Hand-over after the visit to the vehicle group's purchasing office

The group is re-equipping its body shops and buys by open framework tender. It wants a floor-standing six-axis industrial robot arm to carry spot-welding guns, 1,500 a year. Bids that miss a line must say so in writing. The lowest price among sound bids wins, so aim for 30,000 euros an arm, without the control cabinet, which they already own.

What the arm must do:
- Carry 130 kg at the tool face.
- Bring its wrist centre 2.4 m forward of the turning axis, 2.8 m above the floor and 1.75 m back over itself without turning round.
- Turn half a circle each way, since cells stand on all sides.
- Move at 115 degrees/s on the three main axes and 160 on the wrist's.
- Return to a weld within ±0.3 mm.

What it must fit:
- Floor plates already laid: twelve M20 anchors, at the corners of 540 x 540, 640 x 540 and 540 x 640 mm, and a 12 mm locating pin 305 mm in front of their centre and, seen from the front, 235 mm to the right.
- Guns with an ISO 9409-1-125-6-M10 bolt pattern, centred by a 63 mm spigot and a 10 mm dowel, electrically insulated from the arm.
- The cabinet's supply: three-phase 200 V, 7.5 kVA.
- On the upper arm, the shop's valve gear, fed by 23 wires, a field bus and air at 4.9 bar.

It works at 0 to 45 °C among weld spatter and dust. ISO 10218-1 applies; they ask for a hard stop on the turn that holds at full load and speed.

Arms arrive complete and go by forklift through doors 1.6 m wide and 2.2 m high. The shipping mass, with lifting points, valve gear and tool mount, is to be 1,370 kg at most.

We are a foundry and machine shop. We have no furnace to age aluminium castings, and no machine that grinds gear teeth.

# The design

**Reaching forward, up and back**

I start with the lengths. A lower arm of 1,150 mm and an upper arm of 1,250, on a shoulder 285 in front of the turning axis and 730 up, put the wrist centre at 285 + 1,150 sin 76° + 1,250 = 2,651 mm forward when the lower arm leans 76°. Straight up it reaches 3,130. Leaning back 60°, with the upper arm thrown over, it reaches 1,961 behind.

That backward reach decides the elbow. A parallelogram would keep the 30 kg elbow motor down at the shoulder, but its rod would bar the elbow from swinging overhead. So the motor sits at the elbow, which gets 300° of travel.

**Holding 130 kg at arm's length**

With the load at the tool face, 319 mm beyond the bend axis, the gun alone puts 130 × 9.81 × 2.68 m = 3.4 kN m on the shoulder. With arm and wrist I estimate 9.0. Through 183:1 at 80% efficiency that asks 61 N m continuously from a motor. Lifting it at 2 rad/s takes 22.5 kW, from a 7.5 kVA supply. A counterweight for 5.6 kN m would be 570 kg at one metre, which the mass limit rules out.

Springs do it. Three nested coils, together 72 N/mm, pull on a 180 mm crank. They give 20 kN with the arm upright, where they pass dead centre, and 31 kN at full forward lean: 31 × 0.18 = 5.6 kN m. Leaning fully back they give 4.6. By my estimate the drive then holds 4.1 kN m at worst, and it is rated 4.15.

The balancer has to stand beside the arm, 313 mm from the middle of the shoulder reducer. So it tilts that reducer's bearing with 31 × 0.313 = 9.7 kN m of the 15 allowed. Starting the turn at full reach adds up to 6, which could make 15.7. How much of the 6 reaches the bearing must be worked out before release, and the turn held lower if the two together pass 15.

The price asks for few kinds of bought unit. One 28.4 N m motor serves turn, shoulder and elbow, and one of 8.3 N m serves the three wrist axes. All reducers are cycloidal, and their own bearings carry the joints; the bend axis has one more, on its far side. At the speeds asked, the ratios keep the motors under 4,000 rpm: 182, 183 and 169, then 111, 124 and 68.

- The turn sees only inertia. About 7.3 kJ at 2.27 rad/s means 2,830 kg m², which 6 kN m, the most that I allow at full reach, brings to 115°/s in about 0.95 s.
- The elbow needs 2.0 kN m for the gun and about 1.3 for the wrist, against 3.75 rated. What is left, 0.45 kN m, has to carry the upper arm itself, which its motors partly balance; that sum is still to be done.
- Roll and bend are rated 735 N m. The gun at half a metre from the bend axis takes 640, and the tilting parts about 50.
- Twist gives 421 N m, so the gun's mass may lie 0.33 m off its axis.

The reducers are rated 4,900, 7,000 and 4,900 N m on the main axes, and 1,275, 1,078 and 460 on the wrist. The shoulder brake holds 43 × 183 = 7.9 kN m.

**Keeping weight out of the wrist**

Three motors in the wrist would add 34.5 kg × 9.81 × 2.37 m = 0.8 kN m at the shoulder. I put them behind the elbow, where they help to balance the upper arm. Toothed belts drive three nested shafts: a 55/47 tube, a 35/24 tube and a 15 mm bar. Mitre gears take bend and twist round the corner. I buy these hardened and ground, and shims set each one.

The tilting side is a fork. One ring holds the bend reducer, and the other cheek holds a spur pair that leads the twist down to the flange.

The gun's insulation is a stack: an aluminium adapter, a ring and a 21 mm laminate plate. The stack's screws lie on a 178 mm circle, outside the flange's own on 125, so no screw joins gun and arm. The plate repeats the flange's 63 mm bore and dowel hole, and its six M10 in steel bushes that touch no other metal.

**Half a turn each way, with cables and a stop**

Cables outside the base would wrap round it. The turning reducer is therefore hollow, and the harness climbs through a 90 mm liner. Two loose half coils below take up the twist. The 23 wires, the bus cable and an 8 mm bore hose go on to a shelf on the upper arm.

A fixed stop would cost travel. A 50 mm dog at 371 mm radius meets a 30 mm post at 174°. I let the post slide: at 180° it has moved 40 mm, and at 183° it meets a rubber pad. Behind the pad stands a steel tube that folds at about 100 kN, and 75 mm of folding takes 7.5 kJ. It is replaced after such a blow. But 100 × 0.371 = 37 kN m is six times what I allow for the shoulder bearing. Before release the tube must be made longer and softer, sized by crushing trials and the bearing's shock limit less the balancer's 9.7 kN m. The overrun grows, so the dog must be reshaped too, or it slips off the post, which slides straight.

**What foundry and machine shop can give**

At 1,500 a year patterns pay, so the large pieces are sand cast. The base is cast iron, with only its four soles milled underneath. Turret and lower arm are ductile iron, cored hollow; the lower arm's wall is 9 mm. From the elbow outward the castings are aluminium A356, for mass.

That aluminium stays unaged. Screws that carry the arm go about two diameters deep and are tightened as class 8.8, on hardened washers at the two main flanges. In aluminium, a bearing is pressed by its inner ring at most; the outer ring slides in, or is bonded. The spur gears are hobbed and case hardened, and run unground at up to 15 m/s. They will be louder than ground ones. Sheet-metal parts are laser cut, and pins are turned.

**Building, moving and servicing it**

The base takes the cable tube, first reducer, drum guard and stop. Then come the turret, shoulder reducer and lower arm. The balancer is closed in a press, and two jack screws hold its springs while it is pinned on; the same screws release it for service. Elbow, upper arm, nested shafts and a bench-built wrist follow, then the wrist motors, the harness, and last the tool adapter and the shipping brackets.

Belts are tensioned by screws and reached through windows. Batteries sit behind a lid at the rear. Each gear room has grease ports.

For shipping the lower arm leans back 49° and the wrist hangs down. Four cast brackets on the feet take the forks.

**Check against the tender**

- 130 kg: to be tested. The shoulder has 1% in hand with the gun's mass at the tool face, and the elbow's sum is still to be done; a longer gun must work at shorter reach.
- Reach: met, with 2.65, 3.13 and 1.96 m.
- Half a turn each way: met, as the stop's pad comes only at 183°.
- Speed: met by the gearing, since 4,000 rpm gives the slowest main axis 131°/s, and bend is set to 180. With 130 kg it is to be tested: lifting at 115°/s briefly asks up to 10 kW of the shoulder's 4.4 kW motor. Its maker's curve must first show 28 N m at 3,500 rpm, or the shoulder needs a stronger motor.
- ±0.3 mm: to be tested. Play in the turn's spur pair alone is about 0.13 mm at the tool face at full reach.
- Floor plates and tool face: met, with twelve 22 mm anchor holes and the 12 mm pin hole where the plates want them, and six M10 on 125 mm round the 63 mm bore.
- Insulation: to be tested.
- 7.5 kVA: to be tested over a real cycle. The shoulder alone can draw 10 kW for a moment. If the supply cannot bear that, the controller must cap it, and the heaviest lifts miss 115°/s, which the bid would have to state.
- Wires and bus: met, with 23 wires and a bus cable led to the shelf. Air: the hose is there, but its rating at 45 °C and its pressure drop at the valves' draw are to be worked out for 4.9 bar.
- Heat, dust and spatter: to be tested.
- ISO 10218-1: to be tested. Hard stop: missed with the present tube, to be tested with the softer one; the stop's strength rests on hand sums.
- Doors: met, at 1.38 m wide and about 1.9 m high, or 2.0 m when lifted.
- 1,370 kg: missed. I estimate 1,510 kg, 10% over, and the bid must say so. Before release the iron castings and the shipping brackets must lose 140 kg, mostly in deeper cores, as walls of 9 mm can hardly be cast thinner, their strength and stiffness worked out anew; failing that, will the group accept 1,510?
- 30,000 euros, and 1,500 arms a year: not costed, nor is our capacity shown. Bought units, castings and machine hours must be added up before we bid. Two motor sizes, sand castings and unground spur gears serve the price.

Some weak spots stay open. At full reach the controller must hold the turn to 6 kN m, or to less if the shoulder bearing's sum asks for it. It must also bar a few folded poses in which wrist or tool would strike turret or base. The turret's tail arm gives an estimated 1.7 mm sideways; its fatigue stress and the side load on the balancer's rod have yet to be calculated, and the arm stiffened if either is too much. The harness bends tighter than usual at the shoulder and at the elbow. It carries 200 V, so before release its loops must be lengthened to the cables' rated radius, and swung through the whole travel to see that they clear the balancer. The springs' shot peening has to be ordered outside, and some casting edges need deburring by hand. None of the changes due before release is in the model yet: it still has the present stop tube and dog, the iron castings and shipping brackets at their full weight, and the tight harness loops.

design.py (build123d, millimetres) builds the pieces and their assembly, and ends with product, the parts list, where each made piece names the folder of its shop programs. Part 1 of 6:

FILE: design.py
"""Six-axis floor robot for 130 kg, folded for shipping on its four forklift brackets."""

import functools
import math
from collections import defaultdict, namedtuple

from build123d import *


# ---------------------------------------------------------------- axes and pose
SHOULDER_Y, SHOULDER_Z = -285, 730
LOWER_ARM, UPPER_ARM, WRIST_LENGTH = 1150, 1250, 230
TURN_POSE, LEAN_POSE, BEND_POSE = 2, 49, 90

FLOOR = Location()
TURRET = Rot(0, 0, TURN_POSE)
SHOULDER = TURRET * Pos(0, SHOULDER_Y, SHOULDER_Z)
LOWER = SHOULDER * Rot(-LEAN_POSE, 0, 0)
UPPER = LOWER * Pos(0, 0, LOWER_ARM) * Rot(LEAN_POSE, 0, 0)
WRIST = UPPER * Pos(0, -UPPER_ARM, 0)

# ---------------------------------------------------------------- shop sizes
STOCK = 3  # machining stock on castings
SPOT = 2  # screws on a casting bear on faces cut this deep
EDGE, ROUGH_EDGE = 0.5, 1.5  # chamfers on cut edges that a hand meets: on laser-cut plate; on flame-cut plate and castings
CAST_EDGE = STOCK + ROUGH_EDGE  # a chamfer as cast, before its face is milled
PLAY = 0.04  # comes off a close spigot's diameter
TIGHT = 0.03  # interference of a press fit
SNUG = 0.012  # mean interference of a bearing ring
BOND = 0.04  # room for retaining compound, on the diameter
GAP = 0.05  # running gap inside a bought unit
TOOLING = 6.6  # holes that hold a casting on its fixture
DOWEL, DOWEL_LONG = 10, 20  # pins that clock a spigoted joint
SHEAR_PIN, SHEAR_PIN_DEEP = 20, 20  # dowels that take a blow on a stop, and how far they go into the casting
GAUGE, GAUGE_DEEP = 6, 8  # a reamed hole on either side of each joint takes the gauge pins that set its zero
PITCH = {3: 0.5, 4: 0.7, 5: 0.8, 6: 1, 8: 1.25, 10: 1.5, 12: 1.75, 16: 2, 20: 2.5, 24: 3}
CLEAR = {3: 3.4, 4: 4.5, 5: 5.5, 6: 6.6, 8: 9, 10: 11, 12: 13.5, 16: 17.5, 20: 22}  # ISO 273 medium
KEYS = {5: (5, 3), 6: (6, 3.5), 8: (7, 4), 10: (8, 5)}  # DIN 6885 width: height, depth in the shaft
CORD, GROOVE_WIDE, GROOVE_DEEP = 3, 4, 2.3  # O-rings in face grooves

# ---------------------------------------------------------------- drawing helpers
AXES = {"X": ((1, 0, 0), (0, 1, 0)), "Y": ((0, 1, 0), (0, 0, 1)), "Z": ((0, 0, 1), (1, 0, 0))}
UP, DOWN = (Align.CENTER, Align.CENTER, Align.MIN), (Align.CENTER, Align.CENTER, Align.MAX)
CUT, ORIGIN = Mode.SUBTRACT, (0, 0, 0)

# Machined features. "way" points out of the metal; "at" lies on a floor, "points" at the mouths of holes.
Seat = namedtuple("Seat", "way at d rise cored island lead", defaults=(0, 0, 0))
Facing = namedtuple("Facing", "way at d cored rise", defaults=(0, STOCK))
Pad = namedtuple("Pad", "way at long wide rise turn", defaults=(STOCK, 0))
Backing = namedtuple("Backing", "way at d rim")  # a flange's far side, faced from its rim in to this diameter
Keyseat = namedtuple("Keyseat", "way at long wide rise turn", defaults=(0,))
Gaps = namedtuple("Gaps", "way at teeth rise")
Holes = namedtuple("Holes", "way points d depth kind through jig", defaults=("drill", True, False))


def tapped(way, points, d, depth, through=False, jig=False):
    return Holes(way, points, d, depth, "tap", through, jig)


def sunk(way, points, d, depth):
    return Holes(way, points, d, depth, "flat", False)


def dowelled(way, *points, d=DOWEL, depth=DOWEL_LONG / 2):
    return Holes(way, list(points), d, depth, "ream", False)


def gauged(way, point, depth=GAUGE_DEEP, through=False):
    return Holes(way, [point], GAUGE, depth, "ream", through, True)


def ported(way, point, wall):
    """A grease way through a thick wall, tapped at its mouth"""
    return [tapped(way, [point], PLUG_D, PLUG_LONG + 2, jig=True), Holes(way, [point], 6, wall, jig=True)]


def tooling(way, points, depth):
    return Holes(way, points, TOOLING, depth, jig=True)


def heading(way):
    return Vector(AXES[way[1]][0]) * (1 if way[0] == "+" else -1) if isinstance(way, str) else Vector(way).normalized()


def at(way, point=ORIGIN, turn=0):
    """The place whose z axis points that way."""
    across = AXES[way[1]][1] if isinstance(way, str) else None
    return Plane(origin=Vector(point), x_dir=across, z_dir=heading(way)).location * Rot(0, 0, turn)


def polar(radius, angle):
    return radius * math.cos(math.radians(angle)), radius * math.sin(math.radians(angle))


def spot(frame, *point):
    return tuple((frame * Pos(*point)).position)


def aim(frame, way):
    return tuple(Vector(spot(frame, *heading(way))) - frame.position)


def level(axis, height, points):
    """Points of a pattern, at that height along the axis."""
    return [spot(at("+" + axis), u, v, height) for u, v in points]


def circle(diameter, count, start=0, centre=(0, 0), skip=()):
    return [tuple(c + p for c, p in zip(centre, polar(diameter / 2, start + 360 * k / count))) for k in range(count) if k not in skip]


def corners(long, wide, centre=(0, 0)):
    return [(centre[0] + a * long / 2, centre[1] + b * wide / 2) for a, b in ((1, 1), (-1, 1), (-1, -1), (1, -1))]


def oblong(u0, u1, v0, v1, radius=0):
    return [(u0, v0, radius), (u1, v0, radius), (u1, v1, radius), (u0, v1, radius)]


def fourfold(points):
    """Corners (u, v, radius), repeated every quarter turn."""
    return [(*spot(Rot(0, 0, turn), u, v, 0)[:2], r) for turn in (0, 90, 180, 270) for u, v, r in points]


def groove(way, face, bore):
    """Face groove for an O-ring of that bore."""
    return Seat(way, tuple(Vector(face) - heading(way) * GROOVE_DEEP), bore + CORD + GROOVE_WIDE, GROOVE_DEEP, island=bore + CORD - GROOVE_WIDE)


def eased(points):
    """Each corner (u, v, radius) as its start, middle and end; a negative radius is a chamfer."""
    flat, out = [Vector(p[0], p[1]) for p in points], []
    for k, p in enumerate(points):
        here, radius = flat[k], p[2] if len(p) > 2 else 0
        back, on = (flat[k - 1] - here).normalized(), (flat[(k + 1) % len(flat)] - here).normalized()
        half = math.radians(back.get_angle(on)) / 2
        reach = radius / math.tan(half) if radius > 0 else -radius
        middle = here + (back + on).normalized() * (radius / math.sin(half) - radius) if radius > 0 else None
        out.append((here + back * reach, middle, here + on * reach))
    return out


def outline(points):
    """A sketch face through corners (u, v) or (u, v, radius)."""
    if isinstance(points, Face):
        return points
    turns, edges = eased(points), []
    for (start, middle, end), following in zip(turns, turns[1:] + turns[:1]):
        if middle is not None:
            edges.append(Edge.make_three_point_arc(start, middle, end))
        elif (end - start).length > 1e-6:
            edges.append(Edge.make_line(start, end))
        if (following[0] - end).length > 1e-6:
            edges.append(Edge.make_line(end, following[0]))
    return Face(Wire(edges))


def hull(rounds, grow=0):
    """A sketch face that wraps circles (u, v, radius), given anticlockwise."""
    pairs = list(zip(rounds, rounds[1:] + rounds[:1]))
    leave = [math.degrees(math.atan2(b[1] - a[1], b[0] - a[0]) - math.acos((a[2] - b[2]) / math.dist(a[:2], b[:2]))) for a, b in pairs]
    edge = lambda c, angle: Vector(c[0], c[1]) + Vector(polar(c[2] + grow, angle))
    edges = []
    for k, (a, b) in enumerate(pairs):
        middle = leave[k - 1] + (leave[k] - leave[k - 1]) % 360 / 2
        edges += [Edge.make_three_point_arc(edge(a, leave[k - 1]), edge(a, middle), edge(a, leave[k])), Edge.make_line(edge(a, leave[k]), edge(b, leave[k]))]
    return Face(Wire(edges))


def pierced(rim, holes=(), windows=()):
    """A flat blank: its rim, round holes (diameter, points) and windows."""
    with BuildSketch() as blank:
        add(outline(rim))
        for diameter, points in holes:
            with Locations(*points):
                Circle(diameter / 2, mode=CUT)
        for window in windows:
            add(outline(window), mode=CUT)
    return blank.face()


def spin(profile, axis="Z", centre=ORIGIN, mode=Mode.ADD):
    """Revolves corners (radius, height) about an axis."""
    revolve(at("+" + axis, centre) * Rot(90, 0, 0) * outline(profile), Axis(centre, AXES[axis][0]), mode=mode)


def slab(shape, axis, start, end, mode=Mode.ADD, frame=FLOOR):
    """Extrudes an outline along an axis; it lies on the next two axes (X: y, z; Y: z, x; Z: x, y)."""
    extrude(frame * at("+" + axis) * Pos(0, 0, start) * outline(shape), end - start, aim(frame, "+" + axis), mode=mode)


def blend(axis, sections, mode=Mode.ADD, ruled=True):
    """Lofts through (height, outline) sections along an axis."""
    loft([at("+" + axis) * Pos(0, 0, height) * outline(shape) for height, shape in sections], ruled=ruled, mode=mode)


def soften(part, radius):
    """Fillets the corners in which the last feature meets the rest."""
    fillet(part.edges(Select.NEW), radius)


def deburr(part, size):
    """Chamfers the rims of a plate's two faces."""
    chamfer([e for face in part.faces().filter_by(Plane.XY) for e in face.outer_wire().edges()], size)


def break_rim(part, axis, height, size=CAST_EDGE):
    """Chamfers the rim of the pad that lies at this height along an axis."""
    chamfer(part.faces().filter_by(axis).filter_by_position(axis, height - 0.1, height + 0.1)[0].outer_wire().edges(), size)


def rods(axis, points, diameter, start, end, mode=Mode.ADD):
    with Locations(*[at("+" + axis, p) for p in level(axis, min(start, end), points)]):
        Cylinder(diameter / 2, abs(end - start), align=UP, mode=mode)


def machine(cuts):
    """Takes seats, faces, pads, keyseats and holes out of the part being built."""
    for c in cuts:
        if isinstance(c, Holes):
            with Locations(*[at(c.way, p) for p in c.points]):
                Cylinder(c.d / 2, c.depth, align=DOWN, mode=CUT)
                if c.kind == "tap" and not c.through:
                    Cylinder((c.d - PITCH[c.d]) / 2, c.depth + 3 * PITCH[c.d], align=DOWN, mode=CUT)
                if c.kind == "ream" and not c.through:
                    Cylinder(c.d / 2 - 0.1, c.depth + 1, align=DOWN, mode=CUT)
        elif isinstance(c, (Pad, Keyseat)):
            shape = oblong(-c.long / 2, c.long / 2, -c.wide / 2, c.wide / 2, min(10, c.wide / 2))
            slab(shape, "Z", 0, c.rise + 0.5, CUT, at(c.way, c.at, c.turn))
        elif isinstance(c, Backing):
            slab(Face(Wire.make_circle(c.rim / 2 + 1), [Wire.make_circle(c.d / 2)]), "Z", -STOCK - 1, 0, CUT, at(c.way, c.at))
        else:
            inner, lead = (c.island / 2, c.lead) if isinstance(c, Seat) else (0, 0)
            mouth = [(c.d / 2, c.rise - lead), (c.d / 2 + lead + 0.5, c.rise + 0.5)] if lead else [(c.d / 2, c.rise + 0.5)]
            section = outline([(inner, 0), (c.d / 2, 0), *mouth, (inner, c.rise + 0.5)])
            revolve(at(c.way, c.at) * Rot(90, 0, 0) * section, Axis(c.at, heading(c.way)), mode=CUT)


def threads(*cuts):
    """The tapped holes of a bought unit or a made piece."""
    return [{"male": False, "d": c.d, "pitch": PITCH[c.d], "from": p, "to": tuple(Vector(p) - heading(c.way) * c.depth)}
            for c in cuts if isinstance(c, Holes) and c.kind == "tap" for p in c.points]


def key_top(bore, wide):
    """From the axis to the floor of a hub's keyway."""
    return bore / 2 + KEYS[wide][0] - KEYS[wide][1] + 0.3


def keyway(bore, wide, start, end):
    slab(oblong(0, key_top(bore, wide), -wide / 2, wide / 2), "Z", start, end, CUT)


def feather(shaft, wide, start, end):
    """The key that a bought shaft comes with."""
    slab(oblong(-wide / 2, wide / 2, start, end, wide / 2), "X", 0, key_top(shaft, wide) - 0.3)


def flank(module, teeth, backlash):
    """Radius and half the tooth's angle, from root to tip of a 20 degree involute."""
    pitch = module * teeth / 2
    base, involute = pitch * math.cos(math.radians(20)), lambda a: math.tan(a) - a
    half = (math.pi * module / 2 - backlash) / (2 * pitch) + involute(math.radians(20))
    return [(r, half - involute(math.acos(min(1, base / r)))) for r in (pitch + module * f for f in (-1.25, -0.7, 0, 0.5, 1))]


BACKLASH = 0.12
SPLINE_MODULE, SPLINE_PLAY = 0.6, 0.02  # involute splines at the wrist shafts' front ends


def toothed(module, teeth, backlash=BACKLASH, above=0):
    """A spur gear's or a spline's section, with a tooth on +x; a hub's gaps stand "above" its tips."""
    side, edges = [(r, math.degrees(a)) for r, a in flank(module, teeth, backlash)], []
    side[-1] = (side[-1][0] + above, side[-1][1])
    side[0] = (side[0][0] + above, side[0][1])
    for k in range(teeth):
        rising = [polar(r, 360 * k / teeth - a) for r, a in side]
        falling = [polar(r, 360 * k / teeth + a) for r, a in side[::-1]]
        following = polar(side[0][0], 360 * (k + 1) / teeth - side[0][1])
        edges += [Edge.make_three_point_arc(*rising[::2]), Edge.make_line(rising[-1], falling[0]),
                  Edge.make_three_point_arc(*falling[::2]), Edge.make_line(falling[-1], following)]
    return Face(Wire(edges))


def hobbed(module, teeth, start, end, backlash=BACKLASH):
    """Cuts the gaps into a turned blank."""
    gaps = Face(Wire.make_circle(module * (teeth + 4) / 2), [toothed(module, teeth, backlash).outer_wire()])
    slab(gaps, "Z", start, end, CUT)


def splined(teeth, start, end):
    """The splined bore of a bought hub."""
    slab(toothed(SPLINE_MODULE, teeth, 0, 0.1), "Z", start, end, CUT)


def tip(module, teeth):
    return module * (teeth + 2) / 2


def turned(profile, cuts=()):
    with BuildPart() as part:
        spin(profile)
        machine(cuts)
    return part.part


def plate(blank, thick, cuts=(), edge=0):
    with BuildPart() as part:
        slab(blank, "Z", 0, thick)
        if edge:
            deburr(part, edge)
        machine(cuts)
    return part.part


def casting(skin, room, cuts):
    with BuildPart() as part:
        add(skin)
        if room:
            add(room, mode=CUT)
        machine(cuts)
    return part.part


def folded(path, thick, radius):
    """The section of a strip bent along a path; the metal lies to the left of it."""
    flat = [Vector(p) for p in path]
    ways = [(b - a).normalized() for a, b in zip(flat, flat[1:])]
    near, far = [], []
    for p, a, b in zip(flat, ways[:1] + ways, ways + ways[-1:]):
        turn = a.cross(b).Z
        q = p + Vector(-(a + b).Y, (a + b).X) * (thick / (1 + a.dot(b)))
        radii = (0, 0) if abs(turn) < 1e-9 else (radius + thick, radius) if turn > 0 else (radius, radius + thick)
        near.append((p.X, p.Y, radii[0]))
        far.append((q.X, q.Y, radii[1]))
    return near + far[::-1]


# ---------------------------------------------------------------- standard parts
# Cap screws are of class 12.9. Toothed washers lock the earth screws, thread locker all others; in holes that reach a grease room it seals them too.
# No furnace here ages A356, so its castings stay as cast: screws that carry the arm go 2 d into them, and are tightened as class 8.8, to two thirds of what strips them;
# on the arm's two flanges they stand on hardened washers and machined faces, with 130 MPa
HEADS = {3: 5.5, 4: 7, 5: 8.5, 6: 10, 8: 13, 10: 16, 12: 18, 16: 24, 20: 30}
SOCKETS = {3: 2.5, 4: 3, 5: 4, 6: 5, 8: 6, 10: 8, 12: 10, 16: 14, 20: 17}
WASHERS = {6: (6.4, 12, 1.6), 10: (10.5, 20, 2), 12: (13, 24, 2.5), 16: (17, 30, 3)}  # ISO 7089, 300 HV
# In aluminium, whose seats shrink in the cold, a bearing is pressed by its turning inner ring only. The outer ring slides in, and is bonded where nothing else keeps it.
BEARINGS = {"6802": (15, 24, 5), "6002": (15, 32, 9), "6905": (25, 42, 9), "6906": (30, 47, 9), "6807": (35, 47, 7), "6908": (40, 62, 12), "6010": (50, 80, 16), "6911": (55, 80, 13),
            "6211": (55, 100, 21), "6818": (90, 115, 13), "6826": (130, 165, 18), "32913": (65, 90, 17), "BS2-2209": (45, 85, 28)}
Spring = namedtuple("Spring", "wire outside coils free")
PLUG_D, PLUG_LONG = 8, 8


@functools.cache
def make_screw(d, long):
    with BuildPart() as screw:
        spin([(0, -long), (d / 2, -long, -0.4), (d / 2, 0), (HEADS[d] / 2, 0), (HEADS[d] / 2, d, -d / 10), (0, d)])
        slab(circle(SOCKETS[d] / math.cos(math.pi / 6), 6), "Z", 0.45 * d, d, CUT)
    return screw.part


def make_washer_screw(d, long):
    """A cap screw with its captive washer, whose face lies on z = 0."""
    _, outside, thick = WASHERS[d]
    with BuildPart() as screw:
        with Locations((0, 0, thick)):
            add(make_screw(d, long))
        rods("Z", [(0, 0)], outside, 0, thick)
    return screw.part


def make_dowel(d, long):
    return turned([(0, 0), (d / 2, 0, -0.5), (d / 2, long, -0.5), (0, long)])


def make_button_screw(d, long):
    with BuildPart() as screw:
        spin([(0, -long), (d / 2, -long, -0.4), (d / 2, 0), (0.875 * d, 0), (0.875 * d, 0.08 * d), (0.7 * d, 0.4 * d, 0.8 * d), (0.4 * d, 0.55 * d), (0, 0.55 * d)])
        slab(circle(0.6 * d / math.cos(math.pi / 6), 6), "Z", 0.2 * d, 0.55 * d, CUT)
    return screw.part


def make_set_screw(d, long):
    with BuildPart() as screw:
        spin([(0, -long), (d / 2, -long, -0.5), (d / 2, 0), (0, 0)])
        slab(circle(d / 2 / math.cos(math.pi / 6), 6), "Z", -0.4 * long, 0, CUT)
    return screw.part


NIPPLE_THREAD = [{"male": True, "d": PLUG_D, "pitch": PITCH[PLUG_D], "from": ORIGIN, "to": (0, 0, -5.5)}]


def make_grease_nipple():
    with BuildPart() as nipple:
        spin([(0, -5.5), (PLUG_D / 2, -5.5, -0.5), (PLUG_D / 2, 3), (2.2, 5.5), (3.25, 7.5, 1), (2, 9.5), (0, 9.5)])
        slab(circle(10.4, 6), "Z", 0, 3)
    return nipple.part


def make_ring(bore, outside, wide):
    return turned(oblong(bore / 2, outside / 2, 0, wide, -0.3))


def make_race(size, inner):
    """One ring of a bearing; the inner one carries the rolling elements as a rib"""
    bore, outside, wide = BEARINGS[size]
    split, rib = (0.7 * bore + 0.3 * outside) / 2, (0.3 * bore + 0.7 * outside) / 2
    g, skin = (0, bore / 2) if inner else (GAP, outside / 2)
    lip = split if inner else (split + rib) / 2
    return turned([(skin, 0, -0.5), (lip, 0), (lip, wide / 4 - g), (rib + g, wide / 4 - g), (rib + g, 3 * wide / 4 + g), (lip, 3 * wide / 4 + g), (lip, wide), (skin, wide, -0.5)])


def make_lip_seal(bore, outside, wide):
    r, big = bore / 2, outside / 2
    return turned([(r + 1, 0), (big, 0, -0.5), (big, wide), (big - 2, wide), (big - 2, 2), (r + 3, 2), (r + 3, wide - 1), (r + 1, wide - 1), (r, wide - 3)])


def make_o_ring(bore):
    with BuildPart() as ring:
        Torus((bore + CORD) / 2, CORD / 2)
    return ring.part


def coil(spring, fitted):
    return turned(oblong(spring.outside / 2 - spring.wire, spring.outside / 2, 0, fitted))


def make_key(wide, long):
    return plate(oblong(-long / 2, long / 2, -wide / 2, wide / 2, wide / 2), KEYS[wide][0])


# ---------------------------------------------------------------- servo motors: the flange lies on z = 0, the shaft points to -z
Motor = namedtuple("Motor", "square flange pilot pilot_long bolts bolt shaft shaft_long key end_screw stator brake long cap rotor swing power")
MAIN = Motor(180, 18, 114.3, 3, 200, 12, 35, 79, 10, 12, 175, 240, 305, 104, 108, 90, 40)
SMALL = Motor(130, 12, 110, 6, 145, 8, 22, 38, 6, 8, 135, 185, 227.5, 84, 70, 0, 23)
SOCKET_HIGH, SIGNAL_THREAD, SOCKET_ENGAGED = 18, 17, 10
ROUND_PLUGS = {17: (48, 36, 1), 23: (48, 36, 1), 40: (56, 44, 1.5)}  # thread: reach, rise, pitch


def octagon(across, radius=0):
    return [(*p, radius) for p in circle(across / math.cos(math.pi / 8), 8, 22.5)]


def motor_socket(m, thread):
    """The mouth of the power or the encoder socket."""
    if thread == m.power:
        return Rot(0, 0, m.swing) * at("+X", (m.square / 2 - 6 + SOCKET_HIGH, 0, (m.stator + m.brake) / 2))
    return at("+X", (m.cap / 2 + SOCKET_HIGH, 0, (m.brake + m.long) / 2))


def socket_thread(m, thread):
    mouth = motor_socket(m, thread)
    return [{"male": True, "d": thread, "pitch": ROUND_PLUGS[thread][2], "from": spot(mouth, 0, 0, 0), "to": spot(mouth, 0, 0, -SOCKET_ENGAGED - 3)}]


def add_socket(m, thread):
    mouth, half = motor_socket(m, thread), thread / 2 + 4
    slab(oblong(-half, half, -half, half, 3), "Z", -SOCKET_HIGH - 3, 3 - SOCKET_HIGH, frame=mouth)
    with Locations(mouth):
        Cylinder(thread / 2, SOCKET_HIGH, align=DOWN)


def shaft_end(m):
    return tapped("-Z", [(0, 0, -m.shaft_long)], m.end_screw, 2.4 * m.end_screw)


def make_stator(m):
    with BuildPart() as stator:
        half = m.square / 2
        slab(oblong(-half, half, -half, half, -m.bolt), "Z", 0, m.flange)
        rods("Z", [(0, 0)], m.pilot - PLAY, -m.pilot_long, 0)
        notch = polar(m.bolts / 2, 45)[0] - m.bolt - 1
        corner = [(half - 2, notch, 3), (notch, notch, m.bolt), (notch, half - 2, 3)]
        slab(fourfold(corner), "Z", m.flange, m.stator)
        with Locations((0, 0, m.flange + 12)), PolarLocations(half - 2, 4), GridLocations(1, m.square / 12, 1, 7):
            Box(7, m.square / 36, m.stator - m.flange - 20, align=UP, mode=CUT)
        rods("Z", circle(m.bolts, 4, 45), CLEAR[m.bolt], 0, m.flange, CUT)
        rods("Z", [(0, 0)], m.shaft + 2 * GAP, -m.pilot_long, m.stator, CUT)
        rods("Z", [(0, 0)], m.rotor + 1.6, 2 * m.flange - GAP, m.stator - m.flange + GAP, CUT)
    return stator.part


def make_rotor(m):
    with BuildPart() as rotor:
        r, first, last = m.shaft / 2, 2 * m.flange, m.stator - m.flange
        spin([(0, -m.shaft_long), (r, -m.shaft_long, -1), (r, first), (m.rotor / 2, first), (m.rotor / 2, last), (r, last),
              (r, m.stator + 15), (m.rotor / 2, m.stator + 15), (m.rotor / 2, m.stator + 21), (8, m.stator + 21),
              (8, m.brake + 14), (25, m.brake + 14), (25, m.brake + 16), (0, m.brake + 16)])
        feather(m.shaft, m.key, -m.shaft_long + 6, -12)
        machine([shaft_end(m)])
    return rotor.part


def make_brake(m):
    with BuildPart() as brake:
        slab(octagon(m.square - 20, 4), "Z", m.stator, m.stator + 5)
        blend("Z", [(m.stator + 5, octagon(m.square - 12, 8)), (m.brake - 6, octagon(m.square - 12, 8)), (m.brake, octagon(m.square - 24, 8))])
        with Locations((0, 0, m.stator + 10)), PolarLocations(m.square / 2 - 6, 7, m.swing + 45, 315), GridLocations(1, m.square / 18, 1, 5):
            Box(5, m.square / 45, m.brake - m.stator - 22, align=UP, mode=CUT)
        add_socket(m, m.power)
        rods("Z", [(0, 0)], m.shaft + 2, m.stator, m.brake, CUT)
        rods("Z", [(0, 0)], m.rotor + 4, m.stator + 14.7, m.stator + 21.3, CUT)
    return brake.part


def make_encoder(m):
    with BuildPart() as encoder:
        r = m.cap / 2
        spin([(r - 6, m.brake), (r, m.brake), (r, m.long, 8), (0, m.long), (0, m.long - 4), (r - 6, m.long - 4, 3)])
        with Locations((0, 0, m.brake + 10)), PolarLocations(r, 17, 40, 300):
            Box(4, 5, m.long, align=UP, mode=CUT)
        add_socket(m, SIGNAL_THREAD)
    return encoder.part


def make_elbow_plug(thread):
    """Angled round plug: it screws onto a socket's mouth at z = 0, and its cable leaves along +x."""
    with BuildPart() as plug:
        r, (reach, rise, _) = thread / 2, ROUND_PLUGS[thread]
        bend = reach - 30
        spin([(r, -SOCKET_ENGAGED), (r + 4, -SOCKET_ENGAGED, -1), (r + 4, 8, -1), (r + 1, 8), (r + 1, rise - bend), (0, rise - bend), (0, 0), (r, 0)])
        revolve(Pos(0, 0, rise - bend) * Face(Wire.make_circle(r + 1)), Axis((bend, 0, rise - bend), (0, 1, 0)), 90)
        spin([(0, bend), (r + 1, bend), (r + 1, reach - 18), (r + 3, reach - 18), (r + 3, reach - 6), (r, reach), (0, reach)], "X", (0, 0, rise))
    return plug.part


# ---------------------------------------------------------------- cycloidal reducers: the carrier's face lies on z = 0; catalogue sizes
Reducer = namedtuple("Reducer", "carrier spigot flange case_from flange_from flange_to long input ratio")
TURN_GEAR = Reducer(380, 440, 520, 12, 50, 95, 130, 180, 37.3)
SHOULDER_GEAR = Reducer(315, 353, 395, 12, 62, 100, 170, 56, 183)
ELBOW_GEAR = Reducer(253, 284, 330, 23, 49, 77, 137, 45, 159)
ROLL_GEAR = Reducer(250, 270, 336, 8, 22, 40, 90, 70, 89)
BEND_GEAR = Reducer(160, 200, 244, 10, 52, 72, 82, 40, 111)
TWIST_GEAR = Reducer(136, 146, 184, 5, 12, 26, 46, 30, 59)

TURN_BOLTS, TURN_OUT = circle(482, 16, -67.5, skip=(4, 15)), circle(320, 12, 15)
SHOULDER_BOLTS, SHOULDER_OUT = circle(374, 16), circle(220, 12, 15)
ELBOW_BOLTS, ELBOW_OUT = circle(308, 16), circle(185, 12, 15)
ROLL_BOLTS, ROLL_OUT = circle(304, 14), circle(224, 16, 11.25)
BEND_BOLTS, BEND_OUT = circle(223, 12, 15), circle(122, 12, 15, skip=(5, 6))
TWIST_BOLTS, TWIST_OUT = circle(166, 12, 15, skip=(0, 11)), circle(116, 12, 15)
ROLL_PIN, TWIST_PIN = (112, 0), polar(46, 60)  # they clock the wrist and the tool flange


def through_case(g, points, d):
    return Holes("+Z", level("Z", g.flange_to, points), CLEAR[d], g.flange_to - g.flange_from)


TURN_CASE_CUTS = [tapped("+Z", level("Z", TURN_GEAR.flange_to, circle(482, 16)), 16, 45, True)]
TURN_HEADS, SHOULDER_HEADS, BEND_HEADS = 105, 136, 76  # the through bolts bear this far from the carrier's face
TURN_CARRIER_CUTS = [Holes("-Z", level("Z", 0, TURN_OUT), CLEAR[16], TURN_GEAR.long), sunk("+Z", level("Z", TURN_GEAR.long, TURN_OUT), 26, TURN_GEAR.long - TURN_HEADS)]
SHOULDER_CARRIER_CUTS = [Holes("-Z", level("Z", 0, SHOULDER_OUT), CLEAR[16], SHOULDER_GEAR.long),
                         sunk("+Z", level("Z", SHOULDER_GEAR.long, SHOULDER_OUT), 26, SHOULDER_GEAR.long - SHOULDER_HEADS)]
ELBOW_CARRIER_CUTS = [tapped("-Z", level("Z", 0, ELBOW_OUT), 16, 30)]
ROLL_CARRIER_CUTS = [tapped("-Z", level("Z", 0, ROLL_OUT), 10, 20), dowelled("-Z", (*ROLL_PIN, 0))]
BEND_CARRIER_CUTS = [Holes("-Z", level("Z", 0, BEND_OUT), CLEAR[12], BEND_GEAR.long), sunk("+Z", level("Z", BEND_GEAR.long, BEND_OUT), 20, BEND_GEAR.long - BEND_HEADS)]
TWIST_CARRIER_CUTS = [tapped("-Z", level("Z", 0, TWIST_OUT), 8, 14), dowelled("-Z", (*TWIST_PIN, 0))]


def collar(radius, start, end, gap=0):
    """A bearing inside a unit, as a rib on a round face."""
    return [(radius + gap, start - gap), (radius + 3 + gap, start - gap), (radius + 3 + gap, end + gap), (radius + gap, end + gap)]


CASE_SEALS = {SHOULDER_GEAR: 112, ELBOW_GEAR: 87, BEND_GEAR: 42, TWIST_GEAR: 35}  # where the O-ring lies round each spigot


def make_case(g, cuts):
    with BuildPart() as case:
        r, spigot = g.carrier / 2, g.spigot / 2 - PLAY / 2
        spin([(r + GAP, g.case_from), (spigot, g.case_from, -1), (spigot, g.flange_from), (g.flange / 2, g.flange_from, -1), (g.flange / 2, g.flange_to, -1),
              (spigot, g.flange_to), (spigot, g.long, -1), (r + GAP, g.long), *collar(r, g.flange_from + 2, g.flange_to - 2, GAP)[::-1]])
        if g in CASE_SEALS:
            spin(oblong(g.spigot / 2 - GROOVE_DEEP, g.spigot / 2, CASE_SEALS[g] - GROOVE_WIDE / 2, CASE_SEALS[g] + GROOVE_WIDE / 2), mode=CUT)
        machine(cuts)
    return case.part


def make_carrier(g, cuts):
    r, bore = g.carrier / 2 - PLAY / 2, g.input / 2
    return turned([(bore + GAP, 0), (r, 0, -1), *collar(r, g.flange_from + 2, g.flange_to - 2), (r, g.long), (bore + GAP, g.long),
                   *collar(bore, g.long - 25, g.long - 15, GAP)[::-1]], cuts)


def make_input(g, end, bore=0, stub=None, key=None, cuts=(), spline=0):
    """A reducer's input: a sleeve to "end", with a bore or a spline, or a keyed stub (diameter, end) beyond it."""
    with BuildPart() as shaft:
        r, start = g.input / 2, g.long - 35
        nose = [(r, end), (stub[0] / 2, end), (stub[0] / 2, stub[1], -0.5), (0, stub[1])] if stub else [(r, end, -1), (bore / 2, end)]
        spin([(bore / 2, start), (r, start), *collar(r, g.long - 25, g.long - 15), *nose])
        if stub:
            feather(stub[0], key, end - key / 2, stub[1] - 6)
        machine(cuts)
        if key and not stub:
            keyway(*key)
        if spline:
            splined(spline, start, end)
    return shaft.part


# ---------------------------------------------------------------- mitre gears: the apex lies at the origin
MITRE_MODULE, NIP = 2.5, SNUG / 2
SPLINES = {"Roll": 88, "Bend": 55, "Twist": 21}  # teeth
SHIM, SHIM_STOCK = 1, 1.5  # behind each gear or its bearing housing lies a shim, ground to suit, which brings the apexes within 0.05
Mitre = namedtuple("Mitre", "teeth face bore key hub spline", defaults=(0,))
BEND_PINION = Mitre(30, 13, 30, 0, [(28, 46), (28, 52 - SHIM), (25 + NIP, 52 - SHIM), (25 + NIP, 100, -1)], SPLINES["Bend"])
BEND_WHEEL = Mitre(30, 13, 25, 8, [(24, 46), (24, 64, -1)])
TWIST_BEARINGS = (32, 53)  # the first stands close behind the teeth, and a spacer holds the second off
TWIST_PINION = Mitre(20, 10, 10, 0, [(15, 31), (15, TWIST_BEARINGS[0]), (12.5 + NIP, TWIST_BEARINGS[0]), (12.5 + NIP, 62, -0.5)], SPLINES["Twist"])
TWIST_WHEEL = Mitre(20, 10, 15, 5, [(15, 31), (15, 41), (10, 41), (10, 42)])


def make_mitre(g):
    with BuildPart() as gear:
        m, lean = MITRE_MODULE, math.sqrt(0.5)
        r = m * g.teeth / 2
        cone, toe = r / lean, 1 - g.face * lean / r
        crest, root = (r + m * lean, r - m * lean), (r - 1.6 * m * lean, r + 1.6 * m * lean)
        spin([(g.bore / 2 - NIP, root[1] * toe), (root[0] * toe, root[1] * toe), (crest[0] * toe, crest[1] * toe), crest, root, (root[0], g.hub[0][1]), *g.hub, (g.bore / 2 - NIP, g.hub[-1][1])])
        side = [(q, math.pi * lean / g.teeth - a) for q, a in flank(m, g.teeth / lean, 0.2)]
        side.append((side[-1][0] + 0.4, side[-1][1] * 1.06))
        gap = [Vector(*polar(r + (q - cone) * lean, math.degrees(a / lean)), r - (q - cone) * lean) for q, a in side + [(q, -a) for q, a in side[::-1]]]
        gap = [p * (cone / p.dot(Vector(lean, 0, lean))) for p in gap]
        with PolarLocations(0, g.teeth, 180 / g.teeth):
            add(Solid.make_loft([Wire.make_polygon([p * s for p in gap]) for s in (0.9 * toe, 1.08)], True), mode=CUT)
        if g.spline:
            splined(g.spline, 0, g.hub[-1][1])
        else:
            keyway(g.bore, g.key, 0, g.hub[-1][1])
    return gear.part


def wheel_shim_blank(g, unit):
    return pierced(Face(Wire.make_circle(unit.input / 2 - 0.5)), [(g.bore + 0.3, [(0, 0)])], [oblong(0, key_top(g.bore, g.key), -g.key / 2 - 0.2, g.key / 2 + 0.2)])


def make_bend_shim():
    return plate(wheel_shim_blank(BEND_WHEEL, BEND_GEAR), SHIM)


def make_twist_shim():
    return plate(wheel_shim_blank(TWIST_WHEEL, TWIST_GEAR), SHIM)


# ---------------------------------------------------------------- cable clamps, DIN 3015: the foot lies on z = 0, the cable runs along x
Clamp = namedtuple("Clamp", "bore high span")
BIG_CLAMP, CONDUIT_CLAMP, SMALL_CLAMP = Clamp(35, 59, 60), Clamp(48, 59, 60), Clamp(22, 38, 34)


def clamp_screws(c, centre=(0, 0), along_u=True):
    return [(centre[0], centre[1] + s * c.span / 2) if along_u else (centre[0] + s * c.span / 2, centre[1]) for s in (1, -1)]


def make_clamp(c):
    with BuildPart() as clamp:
        slab(oblong(-15, 15, -c.span / 2 - 8, c.span / 2 + 8, 5), "Z", 0, c.high)
        spin([(0, -15), (c.bore / 2 + 2, -15), (c.bore / 2, -12), (c.bore / 2, 12), (c.bore / 2 + 2, 15), (0, 15)], "X", (0, 0, c.high / 2), CUT)
        rods("Z", clamp_screws(c), CLEAR[6], 0, c.high, CUT)
    return clamp.part


# ---------------------------------------------------------------- base
BASE_HALF, BASE_SIDE, BASE_LONG, FOOT = 362.5, 336, 855, 50
SOLE_AT, SOLE_HIGH = 290, 5  # only the four feet are machined
TURN_SEAT = 200  # the first reducer stands here
BOX_HALF, BOX_TOP, PANEL = 150, 315, 5  # connector box at the rear
BOX_BACK = BASE_LONG - BASE_HALF - PANEL
ANCHORS = corners(540, 540) + corners(640, 540) + corners(540, 640)
BRACKET_BOLTS = (304, 336)  # on the diagonals
BRACKET_HOLES = [p for d in BRACKET_BOLTS for p in corners(2 * d, 2 * d)]
TUBE_SEAT, TUBE_FLANGE, TUBE_OUT, TUBE_IN, TUBE_TOP = 182, 8, 110, 100, 436
TUBE_SPIGOT, TUBE_SCREWS = TUBE_OUT - 3 * PLAY, circle(143, 4, 45)
CARRIER_FOOT_SEAL, SPIGOT_SEAL = 350, 122  # bores of O-rings
PANEL_Z = 170
PANEL_SCREWS = corners(256, 256) + [(0, 128), (0, -128)]
DRUM_R, DRUM_THICK, DRUM_TOP, DRUM_SWEEP, DRUM_GAP = 332, 2, 320, 150, 0.25
POST_WIDE, POST_DEEP, POST_HIGH, POST_SCREWS = 35, 20, 268, 10
POST_FACE = DRUM_R - DRUM_THICK - 0.5
SEAM_ROWS = (15, 135, 255)
SEAM_ANGLE = math.degrees(POST_SCREWS / DRUM_R)
POST_ANGLES = [-90 + s * (DRUM_SWEEP + 2 * DRUM_GAP - 2 * SEAM_ANGLE) for s in (0, 1, -1)]
POST_FEET = [polar(POST_FACE - POST_DEEP / 2, a) for a in POST_ANGLES]
BASE_CLAMP, DUCT_ROOF, BOX_FRONT = (0, 250), 156, 306
HANGER_SCREWS = [(185, 25), (185, -25)]  # the first clamp is closed round the harness outside, and hung up through the box
PAN_SEAT, PAN_D, PAN_THICK, PAN_SCREWS = FOOT - 22, 550, 6, circle(520, 6)  # a slippery pan closes the base from below, and carries the harness's coils
TURN_GAUGE = (0, 302)
SWITCH_SCREWS, SWITCH_LEAD = [(16, 456), (-16, 456)], (0, 443, BOX_TOP)
LEDGE, LEDGE_BACK, GUIDE_Y = 240, 418, 366  # the turn stop stands here
GUIDE_SCREWS, GUIDE_PINS = corners(256, 75) + corners(120, 75), [(94, 0), (-94, 0)]
BOX_STEP, EARTH_BOSS, TOOTHED_WASHER = LEDGE_BACK + 12, 20, (6.4, 11, 0.7)
EARTH_STUD = (45, BOX_STEP + 8, 260)  # its boss is faced, and left bare
CROWN_POCKET, CROWN_SPOKE, LEDGE_POCKET = (94, 132), 130, 84  # crown and ledge are cored from below; the crown's two spokes take its risers and the drain
DRAIN_D, TURN_DRAIN = 12, ("+X", (211, 0, 188))  # the turn reducer's old grease leaves under its carrier, behind the right-hand drum shell
BASE_CUTS = [
    tooling("+Z", level("Z", FOOT, [(312, 0), (-312, 0), (60, -306), (-60, -306)]), FOOT + STOCK),
    *[Pad("-Z", p, 160, 160) for p in level("Z", 0, corners(2 * SOLE_AT, 2 * SOLE_AT))],
    Holes("-Z", level("Z", 0, ANCHORS), 22, FOOT),
    Holes("-Z", level("Z", 0, POST_FEET), CLEAR[10], FOOT), sunk("-Z", level("Z", 0, POST_FEET), 18, 25),
    Facing("+Z", (0, 0, TURN_SEAT + 6), 420, 370),
    Seat("+Z", (0, 0, TURN_SEAT), TURN_GEAR.carrier, 6, 100, lead=1),
    Seat("+Z", (0, 0, TUBE_SEAT), 164, TURN_SEAT - TUBE_SEAT, 100),
    Seat("+Z", (0, 0, TUBE_SEAT - 20), TUBE_OUT, 20, 100, lead=1),
    tapped("+Z", level("Z", TURN_SEAT, TURN_OUT), 16, 28),
    tapped("+Z", level("Z", TUBE_SEAT, TUBE_SCREWS), 6, 10),
    groove("+Z", (0, 0, TURN_SEAT), CARRIER_FOOT_SEAL), groove("+Z", (0, 0, TUBE_SEAT), SPIGOT_SEAL),
    Pad("+Z", (0, LEDGE_BACK - 69, LEDGE), 310, 136), tapped("+Z", [(x, GUIDE_Y + y, LEDGE) for x, y in GUIDE_SCREWS], 12, 19),
    dowelled("+Z", *[(x, GUIDE_Y + y, LEDGE) for x, y in GUIDE_PINS], d=SHEAR_PIN, depth=SHEAR_PIN_DEEP),
    Pad("+Y", EARTH_STUD, EARTH_BOSS + 10, EARTH_BOSS + 4), tapped("+Y", [EARTH_STUD], 6, 13),
    tapped(TURN_DRAIN[0], TURN_DRAIN[1:], DRAIN_D, 16, jig=True), Holes(TURN_DRAIN[0], TURN_DRAIN[1:], 10, 131, jig=True),
    tapped("-Z", level("Z", 0, BRACKET_HOLES), 16, FOOT, True), tapped("-Z", level("Z", PAN_SEAT, PAN_SCREWS), 6, 11, jig=True),
    Holes("-Z", [(235, -305, 0)], 12, FOOT, "ream"),  # locating hole, 12 H7
    tapped("+Y", level("Y", BOX_BACK, [(PANEL_Z + u, v) for u, v in PANEL_SCREWS]), 6, 13, jig=True),
    tapped("+Y", level("Y", BOX_FRONT, HANGER_SCREWS), 6, 11, jig=True), gauged("+Z", (*TURN_GAUGE, LEDGE + STOCK), GAUGE_DEEP + STOCK),
    tapped("+Z", level("Z", BOX_TOP, SWITCH_SCREWS), 5, 12, True, True),
    Holes("+Z", [SWITCH_LEAD], 22, 12, jig=True),
]


def base_outline(inset):
    a, s = BASE_HALF - inset, BASE_SIDE - inset
    return fourfold([(-a, -a, 24 - inset), (-305, -a, 40), (-235, -s, 90), (-48, -s, 6), (-40, -s - 8, 6), (40, -s - 8, 6), (48, -s, 6), (235, -s, 90), (305, -a, 40)])


@functools.cache
def base_skin():
    with BuildPart() as skin:
        blend("Z", [(-STOCK, base_outline(0.3)), (SOLE_HIGH, base_outline(0)), (FOOT - 4, base_outline(1.2)), (FOOT, base_outline(4))])
        blend("Z", [(z, fourfold([(400, edge, 0), (250, edge, 0), (edge, 250, 0), (edge, 400, 0)])) for z, edge in ((-STOCK, 220), (SOLE_HIGH, 214))], CUT)
        spin([(0, 20), (258, 20), (258, FOOT - 2), (232, FOOT + 6, 25), (206, TURN_SEAT + 9), (187, TURN_SEAT + 9), (186, TURN_SEAT + STOCK), (0, TURN_SEAT + STOCK)])
        slab([(40, -100), (DUCT_ROOF + 14, -94, 30), (DUCT_ROOF + 14, 94, 30), (40, 100)], "Y", 150, 330)
        blend("Z", [(z, [(-BOX_HALF + d, 286 + d, 16), (BOX_HALF - d, 286 + d, 16), (BOX_HALF - d, BOX_BACK), (-BOX_HALF + d, BOX_BACK)])
                    for z, d in ((SOLE_HIGH, 0), (BOX_TOP - 5, 7), (BOX_TOP, 12))])
        slab([(280, LEDGE + STOCK), (LEDGE_BACK, LEDGE + STOCK), (LEDGE_BACK + 2, BOX_TOP + 5), (280, BOX_TOP + 5)], "X", -BOX_HALF, BOX_HALF, CUT)
    return skin.part


@functools.cache
def base_room():
    with BuildPart() as room:
        spin(oblong(*CROWN_POCKET, TURN_SEAT - 50, TUBE_SEAT, 8))
        slab(corners(2 * BASE_HALF, CROWN_SPOKE), "Z", 0, TURN_SEAT, CUT)
        spin([(0, -20), (298, -20), (294, PAN_SEAT, 10), (218, PAN_SEAT, 20), (193, TURN_SEAT - 42, 14), (140, TURN_SEAT - 42), (134, TURN_SEAT - 36), (52, TURN_SEAT - 36), (52, TURN_SEAT + 20), (0, TURN_SEAT + 20)])
        slab(oblong(16, DUCT_ROOF, -82, 82, 18), "Y", 100, 340)
        slab(oblong(16, LEDGE - 34, -130, 130, 18), "Y", BOX_FRONT, BOX_STEP)
        slab(oblong(DUCT_ROOF, LEDGE - 14, -LEDGE_POCKET / 2, LEDGE_POCKET / 2, 10), "Y", BOX_FRONT, BOX_STEP)
        slab(oblong(16, BOX_TOP - 12, -130, 130, 18), "Y", BOX_STEP, BOX_BACK - 22)
        rods("Y", [EARTH_STUD[::-2]], EARTH_BOSS, BOX_STEP, EARTH_STUD[1] + STOCK, CUT)
        slab(oblong(PANEL_Z - 118, PANEL_Z + 118, -118, 118, 14), "Y", 450, BOX_BACK + 20)
    return room.part


def make_base():
    return casting(base_skin(), base_room(), BASE_CUTS)


def base_pan_blank():
    return pierced(Face(Wire.make_circle(PAN_D / 2)), [(CLEAR[6], PAN_SCREWS)])


def make_base_pan():
    return plate(base_pan_blank(), PAN_THICK)


CABLE_TUBE = [(TUBE_IN / 2, -20, -2), (TUBE_SPIGOT / 2, -20, -1), (TUBE_SPIGOT / 2, 0), (80, 0), (80, TUBE_FLANGE, -1), (TUBE_OUT / 2, TUBE_FLANGE),
              (TUBE_OUT / 2, TUBE_TOP - TUBE_SEAT, -2), (TUBE_IN / 2, TUBE_TOP - TUBE_SEAT, -2)]
CABLE_TUBE_CUTS = [Holes("-Z", level("Z", 0, TUBE_SCREWS), CLEAR[6], TUBE_FLANGE, jig=True)]


def make_cable_tube():
    return turned(CABLE_TUBE, CABLE_TUBE_CUTS)


# The harness twists in a plastic liner, which hangs in the tube by its collar and covers both its edges; z = 0 lies on the tube's top
LINER_IN, LINER_OUT, LINER_COLLAR, LINER_FOOT = 90, TUBE_IN - 0.5, 8, TUBE_SEAT - TUBE_TOP - 24
TUBE_LINER = [(LINER_IN / 2, LINER_FOOT, -3), (LINER_OUT / 2, LINER_FOOT, -0.5), (LINER_OUT / 2, 0), (TUBE_OUT / 2 - 1, 0), (TUBE_OUT / 2 - 1, LINER_COLLAR, -1), (LINER_IN / 2, LINER_COLLAR, -5)]


def make_tube_liner():
    return turned(TUBE_LINER)


HANGER_THICK, HANGER_WIDE, HANGER_BEND = 6, 80, 8
HANGER_FOOT = DUCT_ROOF - HANGER_BEND - HANGER_THICK
HANGER_PATH, HANGER_PLANE = [(BASE_CLAMP[1] - 18, HANGER_FOOT), (BOX_FRONT + HANGER_THICK, HANGER_FOOT), (BOX_FRONT + HANGER_THICK, 200)], at("+X")
HANGER_CUTS = [Holes("+Y", level("Y", BOX_FRONT + HANGER_THICK, HANGER_SCREWS), CLEAR[6], HANGER_THICK, jig=True),
               tapped("-Z", level("Z", HANGER_FOOT, clamp_screws(BIG_CLAMP, BASE_CLAMP, False)), 6, HANGER_THICK, True, True)]


def make_clamp_hanger():
    with BuildPart() as hanger:
        slab(folded(HANGER_PATH, HANGER_THICK, HANGER_BEND), "Z", -HANGER_WIDE / 2, HANGER_WIDE / 2, frame=HANGER_PLANE)
        machine(HANGER_CUTS)
    return hanger.part


# ---------------------------------------------------------------- drum guard
SEAM_HOLES = [(s * POST_SCREWS, z) for z in SEAM_ROWS for s in (1, -1)]
POST_CUTS = [tapped("+X", level("X", POST_DEEP / 2, SEAM_HOLES), 5, 13, jig=True), tapped("-Z", [ORIGIN], 10, 18, jig=True)]
SHELL_HOLES = (SEAM_ANGLE - DRUM_GAP, DRUM_SWEEP - 3 * SEAM_ANGLE + DRUM_GAP, DRUM_SWEEP - SEAM_ANGLE + DRUM_GAP)
SHELL_HOLE, STRIP_THICK = 7, 3


def make_drum_post():
    return plate(corners(POST_DEEP, POST_WIDE), POST_HIGH, POST_CUTS)


def make_drum_shell():
    with BuildPart() as shell:
        revolve(Rot(90, 0, 0) * outline(oblong(DRUM_R - DRUM_THICK, DRUM_R, 0, DRUM_TOP - FOOT)), Axis.Z, DRUM_SWEEP)
        machine([Holes((*polar(1, a), 0), [(*polar(DRUM_R + 1, a), z) for z in SEAM_ROWS], SHELL_HOLE, 5) for a in SHELL_HOLES])
    return shell.part


def seam_strip_blank():
    return pierced(oblong(-POST_WIDE / 2, POST_WIDE / 2, 2, DRUM_TOP - FOOT, 3), [(CLEAR[5], SEAM_HOLES)])


def make_seam_strip():
    return plate(seam_strip_blank(), STRIP_THICK)


# ---------------------------------------------------------------- forklift brackets, drawn at the base's +x, +y corner
POCKET_X, POCKET_Y, POCKET_Z, POCKET_WALL = (452, 690), (440, 490), (253, 355), 18
EYE_X, EYE_TOP, EYE_BAR, SHOE = 623, 440, 22, 36
SHOE_SEAT = FOOT + SHOE - SPOT
FORK_BRACKET_HOLES = [(d, d) for d in BRACKET_BOLTS]

def fork_bracket_cuts(side):
    points = level("Z", FOOT + SHOE, [(side * x, y) for x, y in FORK_BRACKET_HOLES])
    return [Holes("+Z", points, CLEAR[16], SHOE, jig=True), sunk("+Z", points, WASHERS[16][1] + 3, SPOT)]


@functools.cache
def fork_bracket_skin(side):
    with BuildPart() as skin:
        (x0, x1), (y0, y1), (z0, z1) = POCKET_X, POCKET_Y, POCKET_Z
        middle = (y0 + y1) / 2
        for wall, radius, draft, mode in ((0, 20, 0.6, Mode.ADD), (POCKET_WALL, 12, -0.6, CUT)):
            blend("Y", [(y, oblong(z0 + wall + d, z1 - wall - d, x0 + wall + d, x1 - wall - d, radius - d)) for y, d in ((y0, draft), (middle, 0), (y1, draft))], mode)
        fillet(skin.edges().group_by(Axis.Y)[0] + skin.edges().group_by(Axis.Y)[-1], 6)
        bow = Wire(at("+Y", (0, middle, 0)) * e for e in outline([(z1 - 9, EYE_X - 54), (EYE_TOP + 18, EYE_X, 30), (z1 - 9, EYE_X + 46)]).edges().sort_by(Axis.X)[1:])
        sweep(Plane(bow @ 0, z_dir=bow % 0) * Face(Wire.make_circle(EYE_BAR / 2)), bow)
        leg = lambda x, y, long, turn, half=18: Pos(x, y) * Rot(0, 0, turn) * outline(oblong(-long / 2, long / 2, -half, half, 10))
        blend("Z", [(FOOT + 3, leg(372, 372, 62, 45, 25)), (115, leg(412, 402, 72, 33, 22)), (190, leg(463, 438, 80, 17, 19)), (z0 + 8, leg(520, 465, 100, 2))], ruled=False)
        soften(skin, 14)
        slab([(410, -16, 10), (470, -36, 30), (564, -30, 16), (564, 30, 16), (470, 36, 30), (410, 16, 10)], "Z", FOOT, FOOT + SHOE, frame=Rot(0, 0, 45))
        if side < 0:
            mirror(about=Plane.YZ, mode=Mode.REPLACE)
    return skin.part


def make_forklift_bracket_a():
    return casting(fork_bracket_skin(1), None, fork_bracket_cuts(1))


def make_forklift_bracket_b():
    return casting(fork_bracket_skin(-1), None, fork_bracket_cuts(-1))


# ---------------------------------------------------------------- connector plate and batteries: u is up, v across
CONNECTORS = [(-62, -72), (-42, 0), (-62, 72)]
SIZE_10B, SIZE_24B, HOUSING_SCREWS = 83, 130, 32  # heavy-duty bulkhead housings, by the spacing of their screws
HOUSINGS = [SIZE_10B, SIZE_24B, SIZE_10B]
USER_SOCKET, AIR_INLET, UNION_HOLE = (11, -56), (12, 50), 20.5
USER_SCREWS, USER_FLANGE, USER_SHELL = 34.9, 44.5, 38.1  # MIL-DTL-5015, shell 24
BUS_SOCKET, BUS_SCREWS, BUS_FLANGE, BUS_SHELL = (12, -99), 20, 26, 16  # M12 with a square flange, IEC 61076-2-101
PANEL_EARTH = (14, 95)
CONNECTOR_SCREWS = [p for c, long in zip(CONNECTORS, HOUSINGS) for p in corners(long, HOUSING_SCREWS, c)] + corners(USER_SCREWS, USER_SCREWS, USER_SOCKET)
LID_U, LID_THICK = 78, 3
LID_SCREWS = corners(50, 222)
BOARD_SIZE, BOARD_THICK, STANDOFF = (50, 84), 1.6, 12
BOARD_SCREWS, BOARD_HOLE = corners(41, 75), 3.2
PACKS = [(0, 74), (0, -74)]
PACK_SCREWS = [(16, 0), (-16, 0)]
PACK_HIGH = 24
PANEL_CUTS = [tapped("+Z", level("Z", PANEL, CONNECTOR_SCREWS + [(u + LID_U, v) for u, v in LID_SCREWS]), 4, PANEL, True, True),
              tapped("+Z", level("Z", PANEL, corners(BUS_SCREWS, BUS_SCREWS, BUS_SOCKET)), 3, PANEL, True, True), tapped("+Z", [(*PANEL_EARTH, PANEL)], 6, PANEL, True, True)]


def connector_plate_blank():
    windows = [oblong(u - long / 2 + 8.5, u + long / 2 - 8.5, v - 18, v + 18, 2) for (u, v), long in zip(CONNECTORS, HOUSINGS)] + [oblong(LID_U - 30, LID_U + 30, -102, 102, 5)]
    return pierced(oblong(-138, 138, -140, 140, 8), [(CLEAR[6], PANEL_SCREWS), (39, [USER_SOCKET]), (BUS_SHELL + 0.5, [BUS_SOCKET]), (UNION_HOLE, [AIR_INLET])], windows)


def make_connector_plate():
    return plate(connector_plate_blank(), PANEL, PANEL_CUTS)


def battery_lid_blank():
    return pierced(oblong(-38, 38, -119, 119, 6), [(CLEAR[4], LID_SCREWS + [(u + a, v + b) for u, v in PACKS for a, b in PACK_SCREWS]), (CLEAR[3], BOARD_SCREWS)])


def make_battery_lid():
    return plate(battery_lid_blank(), LID_THICK)


def make_battery_board():
    return plate(pierced(corners(*BOARD_SIZE), [(BOARD_HOLE, BOARD_SCREWS)]), BOARD_THICK)


STANDOFF_CUTS = [tapped("-Z", [ORIGIN], 3, STANDOFF, True)]
PACK_CUTS = [tapped("-Z", level("Z", 0, PACK_SCREWS), 4, 11)]


def make_standoff():
    return plate(circle(6.35, 6), STANDOFF, STANDOFF_CUTS)


def make_battery_pack():
    with BuildPart() as pack:
        slab(oblong(-26, 26, -19, 19, 3), "Z", 0, PACK_HIGH - 9)
        rods("X", [(s * 9.5, PACK_HIGH - 9) for s in (1, -1)], 17, -25, 25)
        machine(PACK_CUTS)
    return pack.part


def make_base_connector(long):
    with BuildPart() as housing:
        half = long / 2
        slab(pierced(oblong(-half - 5, half + 5, -21.5, 21.5, 4), [(CLEAR[4], corners(long, HOUSING_SCREWS))]), "Z", 0, 4)
        slab(oblong(5 - half, half - 5, -21.5, 21.5, 4), "Z", 4, 28)
        slab(oblong(9.5 - half, half - 9.5, -17, 17, 2), "Z", 16, 28, CUT)
        slab(oblong(9.5 - half, half - 9.5, -17, 17, 2), "Z", -14, 0)
        slab(pierced(oblong(10, 24, 11.5 - half, half - 11.5, 5), windows=[oblong(14, 20, 17.5 - half, half - 17.5, 2)]), "Y", 21.5, 28)  # locking lever
    return housing.part


def make_flange_socket(flange, shell, high, pattern, screw):
    with BuildPart() as socket:
        half, r = flange / 2, shell / 2
        slab(pierced(oblong(-half, half, -half, half, screw), [(CLEAR[screw], corners(pattern, pattern))]), "Z", 0, 4)
        spin([(0, -14), (r, -14), (r, high), (r - 2, high), (r - 2, high - 12), (0, high - 12)])
    return socket.part


AIR_THREAD = {"d": 20, "pitch": 1, "from": (0, 0, 0), "to": (0, 0, -16)}


def make_air_union():
    with BuildPart() as union:
        slab(circle(28, 6), "Z", 0, 7)
        rods("Z", [(0, 0)], AIR_THREAD["d"], -20, 20)
        rods("Z", [(0, 0)], 8, -20, 20, CUT)
    return union.part


def make_air_nut():
    return plate(pierced(circle(28, 6), [(AIR_THREAD["d"], [(0, 0)])]), 6)


# ---------------------------------------------------------------- turn stop
# The turret's dog shoves a slider aside, so that it can pass the rear from either side. At 180 degrees the slider has gone 40,
# by 182 its flag has left the overtravel switch, and at 183 it meets a pad. Two springs on a rod keep it against the dog, and
# bring it back before the switch. The pad takes an overrun at teaching speed. Behind it a steel tube folds up under about 100 kN: 75 of its
# length take the 7.3 kJ of arm, motor and 130 kg at full reach and speed, by 195 degrees; it is then renewed. z = 0 lies on the ledge.
DOG_D, DOG_AT, DOG_TOP = 50, 371, 390
GUIDE_SIZE, GUIDE_FLOOR, GIB_SIZE, GIB_HEADS = (570, 100, 60), 11, (400, 32, 15), 5
SLIDER_SIZE, SLIDER_FOOT, SLIDER_TONGUE, SLIDER_FLAG, SLIDER_PLAY = (90, 65, 93), 50, 30, 7, 0.5
SLIDER_TRAVEL, SLIDER_WEB, GUIDE_ROD, GUIDE_ROD_Z = 58, 6, 8, 35
CRUSH_D, CRUSH_WALL, CRUSH_LONG = 38, 3, 120
CRUSH_BOSS, CRUSH_FLANGE, CRUSH_SPIGOT, TURN_BUFFER = (30, 10), (46, 6), (CRUSH_D - 2 * CRUSH_WALL - 0.3, 4), 15  # diameter, length; the pad's thickness
CRUSH_FROM = SLIDER_SIZE[0] / 2 + SLIDER_TRAVEL + TURN_BUFFER + CRUSH_FLANGE[1]
CRUSH_CAP_HIGH = CRUSH_FLANGE[1] + CRUSH_BOSS[1]
GUIDE_END, GUIDE_DEEP, GIB_Y = CRUSH_FROM + CRUSH_LONG + CRUSH_CAP_HIGH, GUIDE_SIZE[2] - GUIDE_FLOOR, (GUIDE_SIZE[1] - GIB_SIZE[1]) / 2
